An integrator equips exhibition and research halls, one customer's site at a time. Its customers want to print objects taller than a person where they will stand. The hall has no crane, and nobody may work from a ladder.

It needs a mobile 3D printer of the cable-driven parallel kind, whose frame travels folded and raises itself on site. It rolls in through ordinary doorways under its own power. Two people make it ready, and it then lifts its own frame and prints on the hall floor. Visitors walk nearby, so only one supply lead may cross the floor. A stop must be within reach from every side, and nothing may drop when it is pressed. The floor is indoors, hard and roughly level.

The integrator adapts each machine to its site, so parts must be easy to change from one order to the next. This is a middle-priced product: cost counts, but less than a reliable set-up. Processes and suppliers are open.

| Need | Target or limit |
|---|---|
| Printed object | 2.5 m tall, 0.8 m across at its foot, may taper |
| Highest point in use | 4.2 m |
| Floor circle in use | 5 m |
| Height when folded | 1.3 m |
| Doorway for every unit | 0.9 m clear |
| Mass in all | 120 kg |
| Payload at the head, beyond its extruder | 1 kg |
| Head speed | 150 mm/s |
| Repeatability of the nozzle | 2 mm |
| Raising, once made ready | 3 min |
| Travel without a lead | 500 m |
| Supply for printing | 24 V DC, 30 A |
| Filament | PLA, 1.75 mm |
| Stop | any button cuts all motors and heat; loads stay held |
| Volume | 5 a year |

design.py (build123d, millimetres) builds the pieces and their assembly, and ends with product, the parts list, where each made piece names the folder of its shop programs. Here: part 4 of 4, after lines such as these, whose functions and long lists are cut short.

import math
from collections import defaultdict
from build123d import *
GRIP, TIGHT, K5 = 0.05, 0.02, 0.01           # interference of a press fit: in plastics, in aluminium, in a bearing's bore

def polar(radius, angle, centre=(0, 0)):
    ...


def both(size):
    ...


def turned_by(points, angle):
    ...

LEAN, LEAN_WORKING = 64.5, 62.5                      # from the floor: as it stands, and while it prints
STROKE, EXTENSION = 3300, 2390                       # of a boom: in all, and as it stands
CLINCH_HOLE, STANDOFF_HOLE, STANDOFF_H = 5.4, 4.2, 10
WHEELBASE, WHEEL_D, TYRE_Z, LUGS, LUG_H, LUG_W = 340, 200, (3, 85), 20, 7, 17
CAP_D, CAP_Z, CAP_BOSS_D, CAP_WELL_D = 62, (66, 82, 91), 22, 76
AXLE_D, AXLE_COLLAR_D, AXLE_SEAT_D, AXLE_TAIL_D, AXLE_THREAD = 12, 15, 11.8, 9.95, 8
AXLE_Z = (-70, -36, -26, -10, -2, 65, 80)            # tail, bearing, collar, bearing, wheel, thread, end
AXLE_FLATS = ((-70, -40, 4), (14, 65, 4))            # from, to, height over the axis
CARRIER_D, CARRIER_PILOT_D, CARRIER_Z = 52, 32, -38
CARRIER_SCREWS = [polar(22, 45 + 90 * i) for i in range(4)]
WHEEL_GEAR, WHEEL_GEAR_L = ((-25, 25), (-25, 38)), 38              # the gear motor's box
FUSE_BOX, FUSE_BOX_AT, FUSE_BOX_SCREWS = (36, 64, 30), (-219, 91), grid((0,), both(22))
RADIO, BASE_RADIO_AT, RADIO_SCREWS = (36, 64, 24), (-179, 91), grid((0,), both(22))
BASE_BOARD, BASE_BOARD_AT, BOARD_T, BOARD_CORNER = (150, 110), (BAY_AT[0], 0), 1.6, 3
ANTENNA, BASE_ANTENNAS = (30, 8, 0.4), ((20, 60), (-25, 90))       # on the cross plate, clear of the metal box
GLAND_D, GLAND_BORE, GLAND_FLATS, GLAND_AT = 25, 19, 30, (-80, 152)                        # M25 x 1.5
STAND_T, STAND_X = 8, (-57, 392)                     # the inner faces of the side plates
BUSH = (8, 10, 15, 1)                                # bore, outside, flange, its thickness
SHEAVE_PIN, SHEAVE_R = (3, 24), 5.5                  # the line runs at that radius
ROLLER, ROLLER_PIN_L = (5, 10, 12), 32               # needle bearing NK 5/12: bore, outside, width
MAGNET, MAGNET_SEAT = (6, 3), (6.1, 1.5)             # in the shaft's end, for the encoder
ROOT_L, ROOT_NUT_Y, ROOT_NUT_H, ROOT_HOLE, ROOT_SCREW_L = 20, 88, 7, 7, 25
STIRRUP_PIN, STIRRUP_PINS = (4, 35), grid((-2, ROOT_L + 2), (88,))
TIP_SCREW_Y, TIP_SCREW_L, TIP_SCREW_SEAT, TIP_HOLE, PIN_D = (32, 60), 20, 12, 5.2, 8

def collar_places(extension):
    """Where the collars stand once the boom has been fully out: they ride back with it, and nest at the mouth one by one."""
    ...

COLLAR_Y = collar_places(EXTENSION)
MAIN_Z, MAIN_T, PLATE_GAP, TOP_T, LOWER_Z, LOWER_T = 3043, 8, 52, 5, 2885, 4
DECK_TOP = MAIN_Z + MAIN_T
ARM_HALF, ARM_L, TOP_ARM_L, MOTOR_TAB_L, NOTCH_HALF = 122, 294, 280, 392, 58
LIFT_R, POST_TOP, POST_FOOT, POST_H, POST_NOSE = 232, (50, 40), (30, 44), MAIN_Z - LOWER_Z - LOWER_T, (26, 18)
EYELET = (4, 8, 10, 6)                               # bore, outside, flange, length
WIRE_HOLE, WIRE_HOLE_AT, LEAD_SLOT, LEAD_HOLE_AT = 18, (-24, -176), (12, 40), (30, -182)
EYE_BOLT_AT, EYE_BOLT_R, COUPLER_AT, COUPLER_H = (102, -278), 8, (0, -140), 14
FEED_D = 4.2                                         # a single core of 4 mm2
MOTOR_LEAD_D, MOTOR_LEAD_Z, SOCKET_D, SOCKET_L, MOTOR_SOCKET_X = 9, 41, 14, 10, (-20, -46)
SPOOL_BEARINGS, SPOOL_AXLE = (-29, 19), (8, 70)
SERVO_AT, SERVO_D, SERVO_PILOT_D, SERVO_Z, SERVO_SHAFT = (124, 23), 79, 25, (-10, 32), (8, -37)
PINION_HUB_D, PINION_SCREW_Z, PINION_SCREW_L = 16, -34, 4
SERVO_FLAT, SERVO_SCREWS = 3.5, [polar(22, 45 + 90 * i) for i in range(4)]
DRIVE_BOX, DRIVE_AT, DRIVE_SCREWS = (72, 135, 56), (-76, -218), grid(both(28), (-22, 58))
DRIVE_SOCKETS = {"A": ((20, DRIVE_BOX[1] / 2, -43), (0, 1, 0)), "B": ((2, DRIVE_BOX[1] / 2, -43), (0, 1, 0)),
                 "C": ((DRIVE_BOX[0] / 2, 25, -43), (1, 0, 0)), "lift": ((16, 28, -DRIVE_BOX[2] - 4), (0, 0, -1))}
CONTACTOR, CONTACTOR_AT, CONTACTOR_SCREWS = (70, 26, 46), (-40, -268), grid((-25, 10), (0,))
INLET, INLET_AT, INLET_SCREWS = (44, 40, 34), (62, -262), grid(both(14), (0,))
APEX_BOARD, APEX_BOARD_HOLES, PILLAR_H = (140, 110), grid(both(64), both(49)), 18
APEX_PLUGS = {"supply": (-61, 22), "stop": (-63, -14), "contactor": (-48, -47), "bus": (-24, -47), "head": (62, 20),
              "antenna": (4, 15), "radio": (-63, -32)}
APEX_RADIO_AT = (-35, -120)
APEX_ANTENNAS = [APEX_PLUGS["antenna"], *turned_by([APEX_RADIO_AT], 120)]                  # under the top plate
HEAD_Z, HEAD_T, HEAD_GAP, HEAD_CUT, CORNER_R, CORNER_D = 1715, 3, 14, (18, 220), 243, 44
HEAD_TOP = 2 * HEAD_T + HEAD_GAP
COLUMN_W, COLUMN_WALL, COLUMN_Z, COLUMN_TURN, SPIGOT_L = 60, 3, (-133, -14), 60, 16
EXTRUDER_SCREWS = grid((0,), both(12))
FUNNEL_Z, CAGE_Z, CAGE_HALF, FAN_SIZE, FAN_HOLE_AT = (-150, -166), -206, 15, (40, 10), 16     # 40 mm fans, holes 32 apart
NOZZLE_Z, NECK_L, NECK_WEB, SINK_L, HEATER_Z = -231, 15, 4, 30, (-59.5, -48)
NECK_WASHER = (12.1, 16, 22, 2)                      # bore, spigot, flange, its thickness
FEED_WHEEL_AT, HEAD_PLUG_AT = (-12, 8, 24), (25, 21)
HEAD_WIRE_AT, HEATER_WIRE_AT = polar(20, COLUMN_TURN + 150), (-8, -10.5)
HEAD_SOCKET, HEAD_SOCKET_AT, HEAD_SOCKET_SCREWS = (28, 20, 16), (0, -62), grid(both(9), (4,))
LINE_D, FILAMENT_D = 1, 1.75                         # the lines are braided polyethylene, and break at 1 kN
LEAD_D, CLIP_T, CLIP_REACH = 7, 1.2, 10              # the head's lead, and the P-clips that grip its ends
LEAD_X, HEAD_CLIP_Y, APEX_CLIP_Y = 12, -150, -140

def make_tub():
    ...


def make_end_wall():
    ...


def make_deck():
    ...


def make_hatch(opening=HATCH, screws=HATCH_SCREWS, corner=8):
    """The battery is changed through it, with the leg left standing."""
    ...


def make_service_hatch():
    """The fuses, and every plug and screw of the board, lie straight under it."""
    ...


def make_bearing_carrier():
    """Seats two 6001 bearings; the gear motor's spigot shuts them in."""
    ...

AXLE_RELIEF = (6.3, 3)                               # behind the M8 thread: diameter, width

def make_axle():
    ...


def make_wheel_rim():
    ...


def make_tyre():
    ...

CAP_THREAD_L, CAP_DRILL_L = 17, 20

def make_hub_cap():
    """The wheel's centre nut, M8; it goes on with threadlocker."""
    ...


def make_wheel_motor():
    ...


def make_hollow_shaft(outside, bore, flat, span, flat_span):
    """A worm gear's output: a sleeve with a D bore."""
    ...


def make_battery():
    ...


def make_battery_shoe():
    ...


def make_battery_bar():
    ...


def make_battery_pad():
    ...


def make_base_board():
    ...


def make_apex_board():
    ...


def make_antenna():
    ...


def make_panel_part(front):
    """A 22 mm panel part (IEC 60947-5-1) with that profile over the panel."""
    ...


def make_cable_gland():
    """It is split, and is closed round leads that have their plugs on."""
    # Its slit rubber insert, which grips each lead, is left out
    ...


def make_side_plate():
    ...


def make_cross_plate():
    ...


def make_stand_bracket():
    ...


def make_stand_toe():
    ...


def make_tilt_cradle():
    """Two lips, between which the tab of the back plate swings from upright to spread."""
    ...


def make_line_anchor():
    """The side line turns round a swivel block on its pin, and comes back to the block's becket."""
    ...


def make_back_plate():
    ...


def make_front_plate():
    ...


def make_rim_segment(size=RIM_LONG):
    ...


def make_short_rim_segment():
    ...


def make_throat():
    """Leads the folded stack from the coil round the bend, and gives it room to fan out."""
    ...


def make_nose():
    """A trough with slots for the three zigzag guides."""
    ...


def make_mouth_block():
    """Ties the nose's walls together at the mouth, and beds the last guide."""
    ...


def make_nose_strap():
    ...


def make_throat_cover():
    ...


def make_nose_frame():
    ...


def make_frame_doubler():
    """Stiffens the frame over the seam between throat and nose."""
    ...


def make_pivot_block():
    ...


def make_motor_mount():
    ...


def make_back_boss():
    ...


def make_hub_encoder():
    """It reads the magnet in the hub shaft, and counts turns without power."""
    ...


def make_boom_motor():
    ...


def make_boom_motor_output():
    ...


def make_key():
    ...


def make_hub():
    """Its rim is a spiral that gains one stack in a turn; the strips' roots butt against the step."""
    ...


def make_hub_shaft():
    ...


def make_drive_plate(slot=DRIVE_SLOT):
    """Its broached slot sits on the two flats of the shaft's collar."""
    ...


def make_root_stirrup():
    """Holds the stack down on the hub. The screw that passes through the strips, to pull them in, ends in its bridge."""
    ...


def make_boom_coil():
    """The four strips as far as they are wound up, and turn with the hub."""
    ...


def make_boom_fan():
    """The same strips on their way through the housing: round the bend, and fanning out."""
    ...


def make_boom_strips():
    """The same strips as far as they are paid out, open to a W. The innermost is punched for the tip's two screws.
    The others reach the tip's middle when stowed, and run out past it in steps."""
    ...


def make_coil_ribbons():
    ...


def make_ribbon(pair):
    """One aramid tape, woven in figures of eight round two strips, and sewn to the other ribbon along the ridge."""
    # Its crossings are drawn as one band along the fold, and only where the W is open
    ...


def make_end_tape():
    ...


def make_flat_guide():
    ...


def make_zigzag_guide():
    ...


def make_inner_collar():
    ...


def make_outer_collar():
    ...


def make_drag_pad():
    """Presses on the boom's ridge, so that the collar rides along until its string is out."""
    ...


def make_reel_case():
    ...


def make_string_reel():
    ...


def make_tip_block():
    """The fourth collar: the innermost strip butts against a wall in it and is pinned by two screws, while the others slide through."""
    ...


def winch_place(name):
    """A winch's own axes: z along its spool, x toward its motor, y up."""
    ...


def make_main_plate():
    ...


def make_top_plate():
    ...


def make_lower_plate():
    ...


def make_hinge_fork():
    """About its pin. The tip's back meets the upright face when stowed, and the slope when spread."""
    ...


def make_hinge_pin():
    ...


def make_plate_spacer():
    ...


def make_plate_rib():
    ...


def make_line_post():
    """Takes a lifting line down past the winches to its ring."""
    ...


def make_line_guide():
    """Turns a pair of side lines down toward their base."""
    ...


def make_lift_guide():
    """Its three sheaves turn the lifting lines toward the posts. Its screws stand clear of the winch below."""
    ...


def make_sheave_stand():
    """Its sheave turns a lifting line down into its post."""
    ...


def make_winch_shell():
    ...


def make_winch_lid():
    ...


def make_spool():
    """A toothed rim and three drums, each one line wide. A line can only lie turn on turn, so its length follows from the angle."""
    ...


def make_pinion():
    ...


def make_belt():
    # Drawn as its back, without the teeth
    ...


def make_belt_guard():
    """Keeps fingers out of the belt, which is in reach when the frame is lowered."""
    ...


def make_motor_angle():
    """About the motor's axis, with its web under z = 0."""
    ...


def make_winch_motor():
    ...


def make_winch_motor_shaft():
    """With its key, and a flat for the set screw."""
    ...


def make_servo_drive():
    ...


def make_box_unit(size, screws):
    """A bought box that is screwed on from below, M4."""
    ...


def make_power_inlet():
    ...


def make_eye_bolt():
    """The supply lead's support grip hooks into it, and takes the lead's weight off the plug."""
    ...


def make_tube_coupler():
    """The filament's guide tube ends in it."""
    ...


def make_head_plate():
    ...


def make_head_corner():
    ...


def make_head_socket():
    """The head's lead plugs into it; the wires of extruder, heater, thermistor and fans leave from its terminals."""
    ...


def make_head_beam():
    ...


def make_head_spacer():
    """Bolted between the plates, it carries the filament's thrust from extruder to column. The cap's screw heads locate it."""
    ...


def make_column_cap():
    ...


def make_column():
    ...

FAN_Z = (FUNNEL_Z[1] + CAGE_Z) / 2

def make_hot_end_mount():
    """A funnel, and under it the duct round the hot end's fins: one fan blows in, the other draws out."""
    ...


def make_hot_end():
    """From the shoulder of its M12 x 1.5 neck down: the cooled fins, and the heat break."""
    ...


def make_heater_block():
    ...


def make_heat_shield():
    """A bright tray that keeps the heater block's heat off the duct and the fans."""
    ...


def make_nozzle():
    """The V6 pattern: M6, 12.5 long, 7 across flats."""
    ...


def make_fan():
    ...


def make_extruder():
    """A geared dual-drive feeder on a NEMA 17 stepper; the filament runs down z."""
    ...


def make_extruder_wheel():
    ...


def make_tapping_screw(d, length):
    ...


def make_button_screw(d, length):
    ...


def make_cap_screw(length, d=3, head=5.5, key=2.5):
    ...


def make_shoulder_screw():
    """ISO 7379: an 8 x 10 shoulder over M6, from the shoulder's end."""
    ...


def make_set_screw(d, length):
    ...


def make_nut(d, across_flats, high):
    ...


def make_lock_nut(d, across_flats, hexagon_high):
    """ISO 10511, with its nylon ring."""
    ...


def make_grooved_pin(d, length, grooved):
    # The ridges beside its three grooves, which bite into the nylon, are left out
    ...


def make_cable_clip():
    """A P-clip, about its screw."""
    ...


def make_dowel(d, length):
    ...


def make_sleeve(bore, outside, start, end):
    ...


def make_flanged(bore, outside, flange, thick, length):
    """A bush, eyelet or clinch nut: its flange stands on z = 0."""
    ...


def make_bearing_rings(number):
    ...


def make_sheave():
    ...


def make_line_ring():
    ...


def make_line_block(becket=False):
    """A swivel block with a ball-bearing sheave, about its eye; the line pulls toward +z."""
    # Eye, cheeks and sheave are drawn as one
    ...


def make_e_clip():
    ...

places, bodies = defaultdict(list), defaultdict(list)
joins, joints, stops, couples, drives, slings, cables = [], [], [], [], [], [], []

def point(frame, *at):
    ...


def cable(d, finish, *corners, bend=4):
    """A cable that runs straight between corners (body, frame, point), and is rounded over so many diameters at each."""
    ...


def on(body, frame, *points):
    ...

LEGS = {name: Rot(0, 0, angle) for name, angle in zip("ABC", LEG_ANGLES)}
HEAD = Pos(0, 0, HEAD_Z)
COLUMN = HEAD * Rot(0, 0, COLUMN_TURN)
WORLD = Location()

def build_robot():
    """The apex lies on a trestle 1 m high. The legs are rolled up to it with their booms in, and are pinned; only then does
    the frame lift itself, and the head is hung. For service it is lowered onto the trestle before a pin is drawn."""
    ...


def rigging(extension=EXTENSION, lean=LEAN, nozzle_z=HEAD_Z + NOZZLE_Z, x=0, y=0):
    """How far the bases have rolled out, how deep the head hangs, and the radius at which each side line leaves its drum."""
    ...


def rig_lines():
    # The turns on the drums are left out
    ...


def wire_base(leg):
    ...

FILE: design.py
def wire_apex():
    board, loft_z, arm = DECK_TOP + PILLAR_H + BOARD_T, DECK_TOP + 46, LEGS["C"]

    def plug(name):
        return on("apex", WORLD, (*APEX_PLUGS[name], loft_z), (*APEX_PLUGS[name], board))

    def inlet(z):
        x, y = INLET_AT[0] - INLET[0] / 2, INLET_AT[1]
        return on("apex", arm, (x, y, DECK_TOP + z), (x - 20, y, DECK_TOP + z), (x - 20, -140, DECK_TOP + z))

    def feed(z):
        return [*inlet(z), *on("apex", WORLD, (-86, -52, DECK_TOP + z), (-40, -120, DECK_TOP + z))]

    def contactor(x, z):
        return ("apex", WORLD, (x, CONTACTOR_AT[1] + CONTACTOR[1] / 2, DECK_TOP + z))

    def to_drive(angle, z, depth):
        x, y = polar(4, angle, WIRE_HOLE_AT)
        return on("apex", WORLD, (x, y, DECK_TOP + z), (x, y, MAIN_Z - depth), (DRIVE_AT[0] + DRIVE_BOX[0] / 2, y, MAIN_Z - depth))

    def socket(name, run):
        at, way = DRIVE_SOCKETS[name]
        return on("apex", Pos(*DRIVE_AT, MAIN_Z), *(tuple(Vector(at) + Vector(way) * out) for out in (SOCKET_L + run, SOCKET_L)))

    cable(FEED_D, "red rubber", *feed(17), contactor(-40, 17))
    cable(FEED_D, "red rubber", contactor(-24, 30), *to_drive(270, 30, 24))
    cable(FEED_D, "black rubber", *feed(22), *to_drive(90, 22, 24))
    cable(5, "black rubber", *inlet(27), *plug("supply"))
    cable(3, "yellow rubber", *inlet(31.5), ("apex", WORLD, (-92, 0, loft_z)), *plug("stop"))
    cable(3, "yellow rubber", contactor(-38, 42), *plug("contactor"))
    cable(4, "grey rubber", *plug("bus")[::-1], *to_drive(0, 46, 36))
    x, y = APEX_RADIO_AT
    cable(4, "yellow rubber", *on("apex", LEGS["B"], (x, y + 22, DECK_TOP + RADIO[2]), (x, y + 22, loft_z)), *plug("radio"))
    for at, z in zip(APEX_ANTENNAS, (board, DECK_TOP + RADIO[2])):
        cable(1.2, "grey rubber", *on("apex", WORLD, (*at, z), (*at, DECK_TOP + PLATE_GAP - ANTENNA[2])))
    # The winches' leads run under the main plate, below the side lines, and so cross no line's way
    start = SERVO_AT[0] + MOTOR_SOCKET_X[1]
    for name, along_lid, run in (("A", (start, -122), 223), ("B", (start, -104), 200), ("C", (start,), 69)):
        cable(MOTOR_LEAD_D, "black rubber", *on("apex", winch_place(name), *((x, SERVO_AT[1], MOTOR_LEAD_Z) for x in along_lid)),
              *socket(name, run))
    drop = [(SERVO_AT[0], SERVO_AT[1] + MOTOR_SOCKET_X[1] - run, MOTOR_LEAD_Z) for run in (0, 36)]
    cable(MOTOR_LEAD_D, "black rubber", *on("apex", winch_place("lift"), *drop), *socket("lift", 55))
    # Between its two clips the head's lead is a coiled cord that stretches to 3.6 m; it is drawn straight
    (x, y), eye, beside, high = LEAD_HOLE_AT, CLIP_T + LEAD_D / 2, -LIFT_R - 4, HEAD_TOP + HEAD_SOCKET[2] / 2
    mouth = HEAD_SOCKET_AT[1] - HEAD_SOCKET[1] / 2 - SOCKET_L
    cable(LEAD_D, "light grey rubber", *plug("head")[::-1],
          *on("apex", arm, (x, APEX_CLIP_Y + 90, loft_z), (x, APEX_CLIP_Y + 32, DECK_TOP + eye), (x, y - 12, DECK_TOP + eye),
              (x, y - 12, LOWER_Z + 80), (x + 14, beside - 10, LOWER_Z + 30), (x + 14, beside - 10, LOWER_Z - 30),
              (LEAD_X, beside, LOWER_Z - 160)),
          *on("head", HEAD * arm, (LEAD_X, beside, HEAD_TOP + eye), (LEAD_X, HEAD_CLIP_Y + 32, HEAD_TOP + eye),
              (0, mouth - 12, high), (0, mouth, high)))
    # The filament comes from a reel on the mains unit, in a PTFE tube that is tied to the supply lead. Both are led in
    # from outside the frame, between two legs; only the tube is drawn, from the eye bolt on
    (x, y), ring = EYE_BOLT_AT, MAIN_Z - EYE_BOLT_R - 3
    cable(4, "white plastic", *on("apex", arm, (x, -ARM_L, ring), (x, y + 50, ring), (*COUPLER_AT, MAIN_Z - 70),
                                  (*COUPLER_AT, LOWER_Z + LOWER_T + COUPLER_H)), bend=10)
    cable(FILAMENT_D, "white plastic", *on("apex", arm, (*COUPLER_AT, LOWER_Z), (*COUPLER_AT, LOWER_Z - 60), (0, 0, LOWER_Z - 260)),
          *on("head", HEAD, (0, 0, HEAD_TOP + 160), (0, 0, HEAD_TOP + 44)), bend=24)


def wire_head():
    socket, high = -HEAD_SOCKET_AT[1] - HEAD_SOCKET[1] / 2, HEAD_TOP + 10
    cable(4, "white plastic", *on("head", COLUMN, (0, 0, high), (0, 0, FUNNEL_Z[1])))                # PTFE liner
    cable(3, "black rubber", *on("head", COLUMN, (8, socket, high), (8, socket - 8, high),           # extruder
                                 (HEAD_PLUG_AT[0], HEAD_PLUG_AT[1] + 8, high), (*HEAD_PLUG_AT, high)))
    hole = turned_by([HEAD_WIRE_AT], -COLUMN_TURN)[0]
    down = on("head", COLUMN, (-8, socket, high), (-8, socket - 8, high), (hole[0], 32, HEAD_TOP + 8),
              (*hole, HEAD_TOP + 8), (*hole, -45), (*HEATER_WIRE_AT, -100))
    for aside in both(1.1):                                                                          # heater, thermistor
        cable(2, "red rubber", *down, ("head", COLUMN, (HEATER_WIRE_AT[0] + aside, HEATER_WIRE_AT[1], FUNNEL_Z[1] + HEATER_Z[1])))
    for x in both(CAGE_HALF):                                                                        # fans
        cable(1.2, "black rubber", *down,
              *on("head", COLUMN, (*HEATER_WIRE_AT, FAN_Z + 12), (x / 2, -12.5, FAN_Z + 5), (x, -13, FAN_Z + 5)))


def pose(extension, lean, nozzle_z, x=0, y=0):
    """Every joint's value when the frame stands so and the nozzle is there."""
    spread, drop, radii = rigging(extension, lean, nozzle_z, x, y)
    _, drawn_drop, drawn_radii = rigging()
    hang = math.hypot(drop, x, y)
    tilt, sway = math.degrees(math.asin(-x / hang)), math.degrees(math.asin(-y / hang))
    move = {"roll": spread, "lift": drawn_drop - hang, "swing.tilt": tilt, "swing.lean": sway,
            "level.tilt": -tilt, "level.lean": -sway}
    for leg, radius, drawn in zip(LEGS, radii, drawn_radii):
        move |= {f"boom {leg}": extension - EXTENSION, f"tilt {leg}": lean - LEAN, f"apex {leg}": lean - LEAN,
                 f"winch {leg}": 360 * (drawn - radius) / LINE_D}
        move |= {f"collar {leg}{i}": y - drawn for i, (y, drawn) in enumerate(zip(collar_places(extension), COLLAR_Y), 1)}
        if leg != "A":
            move |= {f"wheel {leg}{i}": side * math.degrees(2 * spread / WHEEL_D) for i, side in enumerate((1, 1, -1, -1), 1)}
    return {name: round(value, 3) for name, value in move.items()}


def made(piece, material, finish, **more):
    return {piece: {"folder": piece.lower().replace(" ", "_"), "material": material, "finish": finish, **more}}


def printed(finish, *pieces):
    return {name: entry for piece in pieces for name, entry in made(piece, "PA12", finish).items()}


def acrylic(*pieces):
    return {name: entry for piece in pieces for name, entry in made(piece, "acrylic", "clear").items()}


def bought(name, finish, material, grams, **more):
    return {"bought": name, "finish": finish, "material": material, "grams": grams, **more}


def thread(d, pitch, start, end, at=((0, 0),), male=False):
    return [{"male": male, "d": d, "pitch": pitch, "from": [*p, start], "to": [*p, end]} for p in at]


def copies(piece, shape):
    return [place * shape for place in places[piece]]


if __name__ == "__main__":
    order = build_robot()
    rig_lines()
    for name in LEGS:
        wire_base(name)
    wire_apex()
    wire_head()
    wheel_bearing, hub_bearing, spool_bearing = (make_bearing_rings(n) for n in (6001, 6003, 608))
    wheel_output = make_hollow_shaft(16, 10, AXLE_FLATS[0][2] + 0.03, (CARRIER_Z - WHEEL_GEAR_L, CARRIER_Z - 0.5),
                                     (AXLE_Z[0], AXLE_FLATS[0][1] - 1))
    mushroom = [(29, 0), (29, 4), (18, 6), (18, 12), (32, 12), (32, 17), (22, 21), (0, 22)]

    assembly = Compound(children=[
        *copies("Tub", make_tub()),  # Tub
        *copies("End wall", make_end_wall()),  # End wall
        *copies("Deck", make_deck()),  # Deck
        *copies("Hatch", make_hatch()),  # Hatch
        *copies("Service hatch", make_service_hatch()),  # Service hatch
        *copies("Bearing carrier", make_bearing_carrier()),  # Bearing carrier
        *copies("Axle", make_axle()),  # Axle
        *copies("Wheel bearing inner", wheel_bearing[0]),  # Wheel bearing inner
        *copies("Wheel bearing", wheel_bearing[1]),  # Wheel bearing
        *copies("Wheel motor", make_wheel_motor()),  # Wheel motor
        *copies("Wheel motor output", wheel_output),  # Wheel motor output
        *copies("Wheel rim", make_wheel_rim()),  # Wheel rim
        *copies("Tyre", make_tyre()),  # Tyre
        *copies("Hub cap", make_hub_cap()),  # Hub cap
        *copies("Battery", make_battery()),  # Battery
        *copies("Battery shoe", make_battery_shoe()),  # Battery shoe
        *copies("Battery bar", make_battery_bar()),  # Battery bar
        *copies("Battery pad", make_battery_pad()),  # Battery pad
        *copies("Fuse box", make_box_unit(FUSE_BOX, FUSE_BOX_SCREWS)),  # Fuse box
        *copies("Stop radio", make_box_unit(RADIO, RADIO_SCREWS)),  # Stop radio
        *copies("Base board", make_base_board()),  # Base board
        *copies("Antenna", make_antenna()),  # Antenna
        *copies("Stop button", make_panel_part(mushroom)),  # Stop button
        *copies("Main switch", make_panel_part([(27, 0), (25, 2), (17, 2), (17, 3), (0, 3)])),  # Main switch
        *copies("Charging socket", make_panel_part([(27, 0), (27, 2), (16, 2), (16, -10), (0, -10)])),  # Charging socket
        *copies("Panel nut", make_nut(22, 27, 5)),  # Panel nut
        *copies("Cable gland", make_cable_gland()),  # Cable gland
        *copies("Gland nut", make_nut(GLAND_D, GLAND_FLATS, 5)),  # Gland nut
        *copies("Side plate", make_side_plate()),  # Side plate
        *copies("Cross plate", make_cross_plate()),  # Cross plate
        *copies("Stand bracket", make_stand_bracket()),  # Stand bracket
        *copies("Stand toe", make_stand_toe()),  # Stand toe
        *copies("Tilt cradle", make_tilt_cradle()),  # Tilt cradle
        *copies("Line anchor", make_line_anchor()),  # Line anchor
        *copies("Back plate", make_back_plate()),  # Back plate
        *copies("Front plate", make_front_plate()),  # Front plate
        *copies("Rim segment", make_rim_segment()),  # Rim segment
        *copies("Short rim segment", make_short_rim_segment()),  # Short rim segment
        *copies("Throat", make_throat()),  # Throat
        *copies("Roller", make_sleeve(*ROLLER[:2], *both(ROLLER[2] / 2))),  # Roller
        *copies("Roller pin", make_dowel(ROLLER[0], ROLLER_PIN_L)),  # Roller pin
        *copies("Nose", make_nose()),  # Nose
        *copies("Mouth block", make_mouth_block()),  # Mouth block
        *copies("Nose strap", make_nose_strap()),  # Nose strap
        *copies("Throat cover", make_throat_cover()),  # Throat cover
        *copies("Nose frame", make_nose_frame()),  # Nose frame
        *copies("Frame doubler", make_frame_doubler()),  # Frame doubler
        *copies("Pivot block", make_pivot_block()),  # Pivot block
        *copies("Motor mount", make_motor_mount()),  # Motor mount
        *copies("Back boss", make_back_boss()),  # Back boss
        *copies("Hub bearing inner", hub_bearing[0]),  # Hub bearing inner
        *copies("Hub bearing", hub_bearing[1]),  # Hub bearing
        *copies("Boom motor", make_boom_motor()),  # Boom motor
        *copies("Boom motor output", make_boom_motor_output()),  # Boom motor output
        *copies("Hub", make_hub()),  # Hub
        *copies("Hub shaft", make_hub_shaft()),  # Hub shaft
        *copies("Key", make_key()),  # Key
        *copies("Hub encoder", make_hub_encoder()),  # Hub encoder
        *copies("Drive plate", make_drive_plate()),  # Drive plate
        *copies("Root stirrup", make_root_stirrup()),  # Root stirrup
        *copies("Flat guide", make_flat_guide()),  # Flat guide
        *copies("Zigzag guide", make_zigzag_guide()),  # Zigzag guide
        *copies("Boom coil", make_boom_coil()),  # Boom coil
        *copies("Coil ribbons", make_coil_ribbons()),  # Coil ribbons
        *copies("Boom fan", make_boom_fan()),  # Boom fan
        *copies("Boom strips", make_boom_strips()),  # Boom strips
        *copies("Inner ribbon", make_ribbon((0, 1))),  # Inner ribbon
        *copies("Outer ribbon", make_ribbon((2, 3))),  # Outer ribbon
        *copies("End tape", make_end_tape()),  # End tape
        *copies("Inner collar", make_inner_collar()),  # Inner collar
        *copies("Outer collar", make_outer_collar()),  # Outer collar
        *copies("Magnet", make_sleeve(0, MAGNET[0], 0, MAGNET[1])),  # Magnet
        *copies("Drag pad", make_drag_pad()),  # Drag pad
        *copies("Reel case", make_reel_case()),  # Reel case
        *copies("String reel", make_string_reel()),  # String reel
        *copies("Tip block", make_tip_block()),  # Tip block
        *copies("Main plate", make_main_plate()),  # Main plate
        *copies("Top plate", make_top_plate()),  # Top plate
        *copies("Lower plate", make_lower_plate()),  # Lower plate
        *copies("Hinge fork", make_hinge_fork()),  # Hinge fork
        *copies("Hinge pin", make_hinge_pin()),  # Hinge pin
        *copies("Plate spacer", make_plate_spacer()),  # Plate spacer
        *copies("Plate rib", make_plate_rib()),  # Plate rib
        *copies("Line post", make_line_post()),  # Line post
        *copies("Line guide", make_line_guide()),  # Line guide
        *copies("Lift guide", make_lift_guide()),  # Lift guide
        *copies("Sheave stand", make_sheave_stand()),  # Sheave stand
        *copies("Winch shell", make_winch_shell()),  # Winch shell
        *copies("Winch lid", make_winch_lid()),  # Winch lid
        *copies("Spool", make_spool()),  # Spool
        *copies("Spool axle", make_dowel(*SPOOL_AXLE)),  # Spool axle
        *copies("Spool bearing inner", spool_bearing[0]),  # Spool bearing inner
        *copies("Spool bearing", spool_bearing[1]),  # Spool bearing
        *copies("Belt", make_belt()),  # Belt
        *copies("Belt guard", make_belt_guard()),  # Belt guard
        *copies("Pinion", make_pinion()),  # Pinion
        *copies("Motor angle", make_motor_angle()),  # Motor angle
        *copies("Winch motor", make_winch_motor()),  # Winch motor
        *copies("Winch motor shaft", make_winch_motor_shaft()),  # Winch motor shaft
        *copies("Servo drive", make_servo_drive()),  # Servo drive
        *copies("Contactor", make_box_unit(CONTACTOR, CONTACTOR_SCREWS)),  # Contactor
        *copies("Power inlet", make_power_inlet()),  # Power inlet
        *copies("Eye bolt", make_eye_bolt()),  # Eye bolt
        *copies("Tube coupler", make_tube_coupler()),  # Tube coupler
        *copies("Apex board", make_apex_board()),  # Apex board
        *copies("Head plate", make_head_plate()),  # Head plate
        *copies("Head corner", make_head_corner()),  # Head corner
        *copies("Head beam", make_head_beam()),  # Head beam
        *copies("Head spacer", make_head_spacer()),  # Head spacer
        *copies("Head socket", make_head_socket()),  # Head socket
        *copies("Column cap", make_column_cap()),  # Column cap
        *copies("Column", make_column()),  # Column
        *copies("Hot end mount", make_hot_end_mount()),  # Hot end mount
        *copies("Hot end", make_hot_end()),  # Hot end
        *copies("Heater block", make_heater_block()),  # Heater block
        *copies("Heat shield", make_heat_shield()),  # Heat shield
        *copies("Neck washer", make_flanged(*NECK_WASHER, NECK_WEB / 2 - 0.1)),  # Neck washer
        *copies("Nozzle", make_nozzle()),  # Nozzle
        *copies("Fan", make_fan()),  # Fan
        *copies("Extruder", make_extruder()),  # Extruder
        *copies("Extruder wheel", make_extruder_wheel()),  # Extruder wheel
        *copies("Cable clip", make_cable_clip()),  # Cable clip
        *copies("Sheave", make_sheave()),  # Sheave
        *copies("Sheave pin", make_grooved_pin(*SHEAVE_PIN, 6)),  # Sheave pin
        *copies("Stirrup pin", make_grooved_pin(*STIRRUP_PIN, STIRRUP_PIN[1])),  # Stirrup pin
        *copies("Line ring", make_line_ring()),  # Line ring
        *copies("Line block", make_line_block()),  # Line block
        *copies("Anchor block", make_line_block(becket=True)),  # Anchor block
        *copies("Eyelet", make_flanged(*EYELET[:3], 1.5, EYELET[3])),  # Eyelet
        *copies("Flanged bush", make_flanged(BUSH[0], BUSH[1] + GRIP, *BUSH[2:], STAND_T)),  # Flanged bush
        *copies("Pivot screw", make_shoulder_screw()),  # Pivot screw
        *copies("E-clip", make_e_clip()),  # E-clip
        *copies("Clinch nut", make_flanged(4, CLINCH_HOLE, 7.9, 2, 0.9)),  # Clinch nut
        *copies("Standoff", make_sleeve(3, STANDOFF_HOLE, 0, STANDOFF_H)),  # Standoff
        *copies("Pillar", make_nut(3, 5.5, PILLAR_H)),  # Pillar
        *copies("Insert M5", make_sleeve(5, 6, -8, 0)),  # Insert M5
        *copies("Insert M6", make_sleeve(6, 7, -12, 0)),  # Insert M6
        *copies("Set screw M3", make_set_screw(3, PINION_SCREW_L)),  # Set screw M3
        *copies("Set screw M6", make_set_screw(6, ROOT_SCREW_L)),  # Set screw M6
        *copies("Nut M3", make_lock_nut(3, 5.5, 2.4)),  # Nut M3
        *copies("Nut M4", make_lock_nut(4, 7, 3.2)),  # Nut M4
        *copies("Nut M6", make_lock_nut(6, 10, 5.2)),  # Nut M6
        *copies("Neck nut", make_nut(12, 18, 6)),  # Neck nut
        *copies("Screw M3x6", make_cap_screw(6)),  # Screw M3x6
        *copies("Screw M3x10", make_cap_screw(10)),  # Screw M3x10
        *copies("Screw M3x14", make_cap_screw(14)),  # Screw M3x14
        *copies("Screw M3x25", make_cap_screw(25)),  # Screw M3x25
        *copies("Screw M4x10", make_button_screw(4, 10)),  # Screw M4x10
        *copies("Screw M4x16", make_button_screw(4, 16)),  # Screw M4x16
        *copies("Screw M4x20", make_button_screw(4, 20)),  # Screw M4x20
        *copies("Screw M4x45", make_button_screw(4, 45)),  # Screw M4x45
        *copies("Screw M5x20", make_cap_screw(TIP_SCREW_L, 5, 8.5, 4)),  # Screw M5x20
        *copies("Screw 2.2x16", make_tapping_screw(2.2, 16)),  # Screw 2.2x16
        *copies("Screw 2.9x9.5", make_tapping_screw(2.9, 9.5)),  # Screw 2.9x9.5
        *copies("Screw 2.9x16", make_tapping_screw(2.9, 16)),  # Screw 2.9x16
        *copies("Screw 2.9x19", make_tapping_screw(2.9, 19)),  # Screw 2.9x19
        *copies("Screw 3.5x16", make_tapping_screw(3.5, 16)),  # Screw 3.5x16
        *copies("Screw 3.5x19", make_tapping_screw(3.5, 19)),  # Screw 3.5x19
        *copies("Screw 4.2x22", make_tapping_screw(4.2, 22)),  # Screw 4.2x22
        *copies("Screw 4.2x50", make_tapping_screw(4.2, 50)),  # Screw 4.2x50
    ])

    GREY, CREAM, BLACK, DARK = "#787878 paint", "#e6dfcc plastic", "black plastic", "#3c3c3c paint"
    YELLOW = "#eab414 plastic"
    STRIPS = "hardened spring steel strip 25 x 1, PTFE-faced, four lengths of 4.5 to 4.7 m, punched at root and tip"
    WHEEL_MOTOR = "worm gear motor 12 V 20 W, 200:1, self-locking, 10 mm hollow shaft, Hall encoder"
    BOOM_MOTOR = "brushless gear motor 12 V 105 W with current-limited driver, self-locking worm gearbox 20 N m, 15 mm keyed bore"
    WINCH_MOTOR = "brushless servo motor 24 V 100 W with multi-turn absolute encoder and power-off brake"
    EXTRUDER = "dual-drive extruder for 1.75 filament, 3:1, with NEMA 17 stepper motor 1 A"
    HOT_END = "hot end 24 V 60 W with thermistor and thermal fuse"
    PANEL_THREAD = thread(22, 1, 0, -14, male=True)
    STANDARD = {"Wheel bearing": "BEARING 6001", "Wheel bearing inner": "BEARING 6001", "Hub bearing": "BEARING 6003",
                "Hub bearing inner": "BEARING 6003", "Spool bearing": "BEARING 608", "Spool bearing inner": "BEARING 608",
                "Spool axle": "ISO2338 8x70", "Magnet": "MAGNET 6x3",
                "E-clip": "DIN6799 7", "Clinch nut": "CLINCH M4", "Standoff": "STANDOFF M3x10",
                "Insert M5": "INSERT M5x8", "Insert M6": "INSERT M6x12", "Screw M5x20": "ISO4762 M5x20",
                "Set screw M3": "ISO4026 M3x4", "Set screw M6": "ISO4026 M6x25", "Neck nut": "ISO4035 M12x1.5",
                **{f"Nut {size}": f"ISO10511 {size}" for size in ("M3", "M4", "M6")},
                **{f"Screw M3x{n}": f"ISO4762 M3x{n}" for n in (6, 10, 14, 25)},
                **{f"Screw M4x{n}": f"ISO7380 M4x{n}" for n in (10, 16, 20, 45)},
                **{f"Screw {size}": f"TAPPING {size}"
                   for size in ("2.2x16", "2.9x9.5", "2.9x16", "2.9x19", "3.5x16", "3.5x19", "4.2x22", "4.2x50")}}
    WORKING = (3060, LEAN_WORKING)                   # extension and lean at which the frame is 3.7 m high

    product = {
        "name": "Deployable cable-driven parallel robot",
        "yearly": 5,
        "pieces": {
            **made("Tub", "aluminium 5052-H32", GREY),
            **made("End wall", "aluminium 5052-H32", GREY),
            **made("Deck", "aluminium 5052-H32", GREY),
            **made("Hatch", "aluminium 5052-H32", GREY),
            **made("Service hatch", "aluminium 5052-H32", GREY),
            **made("Motor angle", "aluminium 5052-H32", DARK),
            **made("Bearing carrier", "aluminium 6061-T6", "aluminium"),
            **made("Axle", "stainless steel 303", "stainless steel",
                   threads=thread(AXLE_THREAD, 1.25, AXLE_Z[6], AXLE_Z[5] + AXLE_RELIEF[1], male=True)),
            **made("Hub cap", "aluminium 6061-T6", "aluminium",
                   threads=thread(AXLE_THREAD, 1.25, CAP_Z[0], CAP_Z[0] + CAP_THREAD_L)),
            **made("Hub shaft", "alloy steel 42CrMo4", "blackened steel"),
            **made("Hinge pin", "stainless steel 303", "stainless steel"),
            **made("Drive plate", "stainless steel 304", "stainless steel"),
            **made("Root stirrup", "stainless steel 304", "stainless steel"),
            **made("Heat shield", "stainless steel 304", "stainless steel"),
            **made("Throat cover", "acetal (POM)", CREAM),
            **made("Flat guide", "acetal (POM)", "white plastic"),
            **made("Zigzag guide", "acetal (POM)", "white plastic"),
            **made("Drag pad", "felt", "felt"),
            **made("Base board", "FR4", "green plastic"),
            **made("Apex board", "FR4", "green plastic"),
            **acrylic("Side plate", "Cross plate", "Back plate", "Front plate", "Nose strap", "Main plate",
                      "Top plate", "Lower plate", "Plate rib", "Head plate", "Column"),
            **printed(CREAM, "Stand bracket", "Tilt cradle", "Rim segment", "Short rim segment", "Throat", "Nose",
                      "Nose frame", "Pivot block", "Motor mount", "Back boss", "Hub", "Inner collar",
                      "Outer collar", "Reel case", "Tip block", "Hinge fork", "Plate spacer", "Line guide",
                      "Lift guide", "Winch shell", "Winch lid", "Spool", "Head beam", "Column cap", "Hot end mount",
                      "Battery shoe", "Battery bar", "Belt guard", "Mouth block", "Frame doubler", "Sheave stand",
                      "Head spacer"),
            **printed(BLACK, "Stand toe", "Line anchor", "Line post", "Head corner"),
            **printed(YELLOW, "Wheel rim"),
            "Tyre": bought("foam-filled lug tyre 200 x 82", "#333333 rubber", "rubber", 620),
            "Wheel motor": bought(WHEEL_MOTOR, "zinc steel", "steel", 520,
                                  threads=thread(4, 0.7, CARRIER_Z, CARRIER_Z - 13, CARRIER_SCREWS)),
            "Wheel motor output": bought(WHEEL_MOTOR, "steel", "steel", 40),
            "Boom motor": bought(BOOM_MOTOR, DARK, "aluminium", 1050),
            "Boom motor output": bought(BOOM_MOTOR, "steel", "steel", 50),
            "Winch motor": bought(WINCH_MOTOR, DARK, "aluminium", 760, threads=thread(4, 0.7, 0, 9, SERVO_SCREWS)),
            "Winch motor shaft": bought(WINCH_MOTOR, "steel", "steel", 18),
            "Extruder": bought(EXTRUDER, "grey plastic", "aluminium", 210, threads=thread(3, 0.5, 0, 8, EXTRUDER_SCREWS)),
            "Extruder wheel": bought(EXTRUDER, "white plastic", "steel", 10),
            "Battery": bought("LiFePO4 battery 12.8 V 20 Ah with BMS protection and thermistor", BLACK, "ABS", 2500),
            "Stop button": bought("emergency stop button 22 mm, normally closed, 3 A", "red plastic", "ABS", 40, threads=PANEL_THREAD),
            "Main switch": bought("latching push switch 22 mm, 12 V 30 A", "stainless steel", "steel", 35, threads=PANEL_THREAD),
            "Charging socket": bought("panel socket 22 mm, 2 poles, 15 V 16 A", BLACK, "ABS", 20, threads=PANEL_THREAD),
            "Panel nut": bought("panel nut M22 x 1", "nickel", "brass", 8, threads=thread(22, 1, 0, 5)),
            "Antenna": bought("self-adhesive antenna 2.4 GHz, 30 x 8, with coaxial lead", "grey plastic", "PET", 0.2),
            "Battery pad": bought("self-adhesive foam strip 18 x 6", "black rubber", "foam", 2),
            "Fuse box": bought("holder with two blade fuses, 25 A and 15 A, 32 V", BLACK, "PA6", 45,
                               threads=thread(4, 0.7, 0, 12, FUSE_BOX_SCREWS)),
            "Cable gland": bought("split cable gland M25 x 1.5 with multi-hole insert", BLACK, "PA6", 18,
                                  threads=thread(GLAND_D, 1.5, 0, -8, male=True)),
            "Gland nut": bought("split gland lock nut M25 x 1.5", BLACK, "PA6", 3, threads=thread(GLAND_D, 1.5, 0, 5)),
            "Cable clip": bought("nylon P-clip for 7 mm cable", "white plastic", "PA6", 0.5),
            "Stop radio": bought("safety radio transceiver 9 to 30 V, PL d, with stop input and two monitored relay contacts 3 A",
                                 "light grey plastic", "ABS", 70, threads=thread(4, 0.7, 0, 12, RADIO_SCREWS)),
            "Hub encoder": bought("magnetic kit encoder 36 mm, multi-turn absolute, 12 V, CAN", DARK, "aluminium", 45),
            "Key": bought("parallel key DIN 6885 A 5 x 5 x 28", "steel", "steel", 5),
            "Roller": bought("needle roller bearing NK 5/12, 5 x 10 x 12", "steel", "steel", 4),
            # The needles run straight on it.
            "Roller pin": bought("dowel pin 5 h6 x 32, hardened to 60 HRC and ground", "steel", "steel", 4.9),
            # The supplier cuts and punches them before hardening; they are 1 mm thick, and bend only flatwise
            "Boom coil": bought(STRIPS, "#16161c plastic", "spring steel", 1075, flexible=True),
            "Boom fan": bought(STRIPS, "#16161c plastic", "spring steel", 355, flexible=True),
            "Boom strips": bought(STRIPS, "#16161c plastic", "spring steel", 2180, flexible=True),
            "Coil ribbons": bought("aramid webbing 25 x 0.65, as far as it is coiled", YELLOW, "fabric", 85),
            "Inner ribbon": bought("aramid webbing 25 x 0.65", YELLOW, "fabric", 115),
            "Outer ribbon": bought("aramid webbing 25 x 0.65", YELLOW, "fabric", 115),
            "End tape": bought("cloth adhesive tape 62 wide", BLACK, "fabric", 10),
            "String reel": bought("spring cord reel 32 x 9 with 0.9 m of string", BLACK, "ABS", 12),
            "Belt": bought("toothed belt 480-3MGT-9", "black rubber", "rubber", 12),
            "Pinion": bought("toothed pulley 3MGT, 20 teeth, 8 mm keyed bore", "aluminium", "aluminium", 10,
                             threads=[{"male": False, "d": 3, "pitch": 0.5, "from": [0, PINION_HUB_D / 2, PINION_SCREW_Z],
                                       "to": [0, SERVO_FLAT, PINION_SCREW_Z]}]),
            "Servo drive": bought("servo drive for four brushless motors, 24 V, 8 A each and 24 A in all, CAN, with brake outputs",
                                  "#606060 paint", "aluminium", 420, threads=thread(4, 0.7, 0, -12, DRIVE_SCREWS)),
            "Contactor": bought("DC contactor 40 A, coil 24 V", "#808080 plastic", "ABS", 110,
                                threads=thread(4, 0.7, 0, 12, CONTACTOR_SCREWS)),
            "Power inlet": bought("surface socket 24 V 30 A, 4 poles, keyed, locking, with fuse", "#484848 plastic", "ABS", 60,
                                  threads=thread(4, 0.7, 0, 12, INLET_SCREWS)),
            "Eye bolt": bought("eye bolt M6 x 17", "zinc steel", "steel", 12, threads=thread(6, 1, 0, -17, male=True)),
            "Tube coupler": bought("push-in coupler for 4 mm tube, M6", "brass", "brass", 7, threads=thread(6, 1, 0, -12, male=True)),
            "Head socket": bought("terminal box with locking socket, 10 poles, 24 V 4 A", "light grey plastic", "PA6", 18,
                                  threads=thread(4, 0.7, 0, 12, HEAD_SOCKET_SCREWS)),
            "Hot end": bought(HOT_END, "aluminium", "aluminium", 25, threads=thread(12, 1.5, NECK_L, 0, male=True)),

            "Heater block": bought(HOT_END, "aluminium", "aluminium", 18, threads=thread(6, 1, HEATER_Z[0], HEATER_Z[0] + 7)),
            "Neck washer": bought("ceramic shoulder washer 12 x 16 x 22", "white plastic", "ceramic", 2),
            "Nozzle": bought("printer nozzle M6, 1.2 mm", "brass", "brass", 3, threads=thread(6, 1, 12.5, 5, male=True)),
            "Fan": bought("fan 40 x 10, 24 V 1.5 W", BLACK, "ABS", 14),
            "Sheave": bought("grooved ball bearing V623ZZ, 3 x 12 x 4", "steel", "steel", 2),
            "Sheave pin": bought("grooved pin 3 x 24, grooved at one end", "steel", "steel", 1.3),
            "Stirrup pin": bought("grooved pin ISO 8740, 4 x 35", "steel", "steel", 3.4),
            "Line ring": bought("polished ring 15 x 3", "stainless steel", "stainless steel", 2),
            "Line block": bought("swivel block with 11 mm ball-bearing sheave, for 1 mm line", "white plastic", "acetal (POM)", 5),
            "Anchor block": bought("swivel block with 11 mm ball-bearing sheave and becket", BLACK, "acetal (POM)", 6),
            "Eyelet": bought("ceramic eyelet 4 x 8 x 6", "white plastic", "ceramic", 1),
            "Flanged bush": bought("flanged polymer bush 8 x 10 x 9", "dark grey plastic", "acetal (POM)", 1),
            "Pivot screw": bought("shoulder screw ISO 7379 8 x 10, M6", "blackened steel", "steel", 11,
                                  threads=thread(6, 1, 0, -11, male=True)),
            "Pillar": bought("hexagon spacer M3 x 18", "brass", "brass", 3, threads=thread(3, 0.5, 0, PILLAR_H)),
            **{piece: {"bought": size} for piece, size in STANDARD.items()},
        },
        "bodies": bodies,
        "joins": joins,
        "joints": joints,
        "stops": stops,
        "couples": couples,
        "slings": slings,
        "drives": drives,
        "tools": [{"on": "Nozzle-1", "at": point(HEAD, 0, 0, NOZZLE_Z), "payload_kg": 1}],
        "rolls": {"along": [0, 1, 0], "wheels": [[f"wheel A{i}", f"Tyre-{i}"] for i in range(1, 5)]},
        # Stop circuit: in each base and in the apex, 1 A fuse F2 > stop button > stop radio's contacts > relay K1 (yellow leads).
        #   A radio keeps its contacts shut only while its own button is shut and it hears the same from the other three.
        #   So any button, or 0.1 s without the link, cuts all 20 motors and the heater, without the controllers.
        # Each base
        #   12.8 V, 20 A: battery > 25 A fuse > main switch > fuse F1 (red and black, 4 mm); D1 blows F1 if it is reversed.
        #   Charging, 14.6 V, 10 A: socket > 15 A fuse > battery (3 mm).
        #   Motors, 12.8 V, 19 A at most: through relay K1. The worms of boom and wheels lock themselves, and are the brakes.
        #   3.3 V, 1 A: a converter, for the controller and the wheels' encoders. Each radio has a coaxial lead to its antenna.
        #   Boom motor, 9 A at most: its own driver, fed by a 6 mm lead; speed, direction and Hall pulses on a 4 mm lead.
        #   Wheel motors, 2.4 A each: a bridge each; motor and encoder share a six-core lead (5 mm).
        #   Hub encoder: 12 V from fuse F2, and CAN (4 mm lead).
        # Apex
        #   24 V, 30 A: a mains unit on the floor, with its stop button, plugs into the fused inlet (two poles and the stop loop).
        #   Winches, 24 V, 8 A each and 24 A in all: inlet > contactor > servo drive (4 mm2), which has the brake outputs and takes
        #     its orders by CAN (grey, 4 mm). Each motor has a 9 mm hybrid lead: 3 x 1 mm2, a brake pair and a screened encoder pair.
        #   Board, 24 V, 5 A: inlet > fuse F1 (5 mm lead); 3.3 V from U3 for controller U4, CAN U1 and tilt sensor U2.
        #   The stop circuit drops the contactor, and relay K1 for heater and extruder.
        #   Head, a 7 mm lead of 10 x 0.34 mm2 to its socket: extruder 1 A (driver A1), heater 2.5 A (Q2), two fans (Q3), thermistor.
        # Datum: hubs and winches have absolute encoders, zeroed once. After each deployment the anchors' places are worked out
        #   from the lengths of the taut lines at several places of the head.
        "cables": cables,
        "order": order,
        "show": [{"move": pose(1100, 72, 1250), "seconds": 1.3},
                 {"move": pose(*WORKING, 2500), "seconds": 2},
                 {"move": pose(*WORKING, 400, 400), "seconds": 1},
                 *({"move": pose(*WORKING, 400, *polar(400, 60 * i)) | {"feed": 240 * i}, "seconds": 0.3, "steady": True}
                   for i in range(1, 7)),
                 {"move": pose(EXTENSION, LEAN, HEAD_Z + NOZZLE_Z), "seconds": 1.2}],
        "spec": {"grams": 105000,
                 "volts": 24,                        # of the apex; the bases run on 12.8
                 # Only the block is a heater; the fins and the extruder's motor just run warm, by estimate
                 "hot": {"Heater block-1": 210, "Hot end-1": 45, "Extruder-1": 50}},
    }
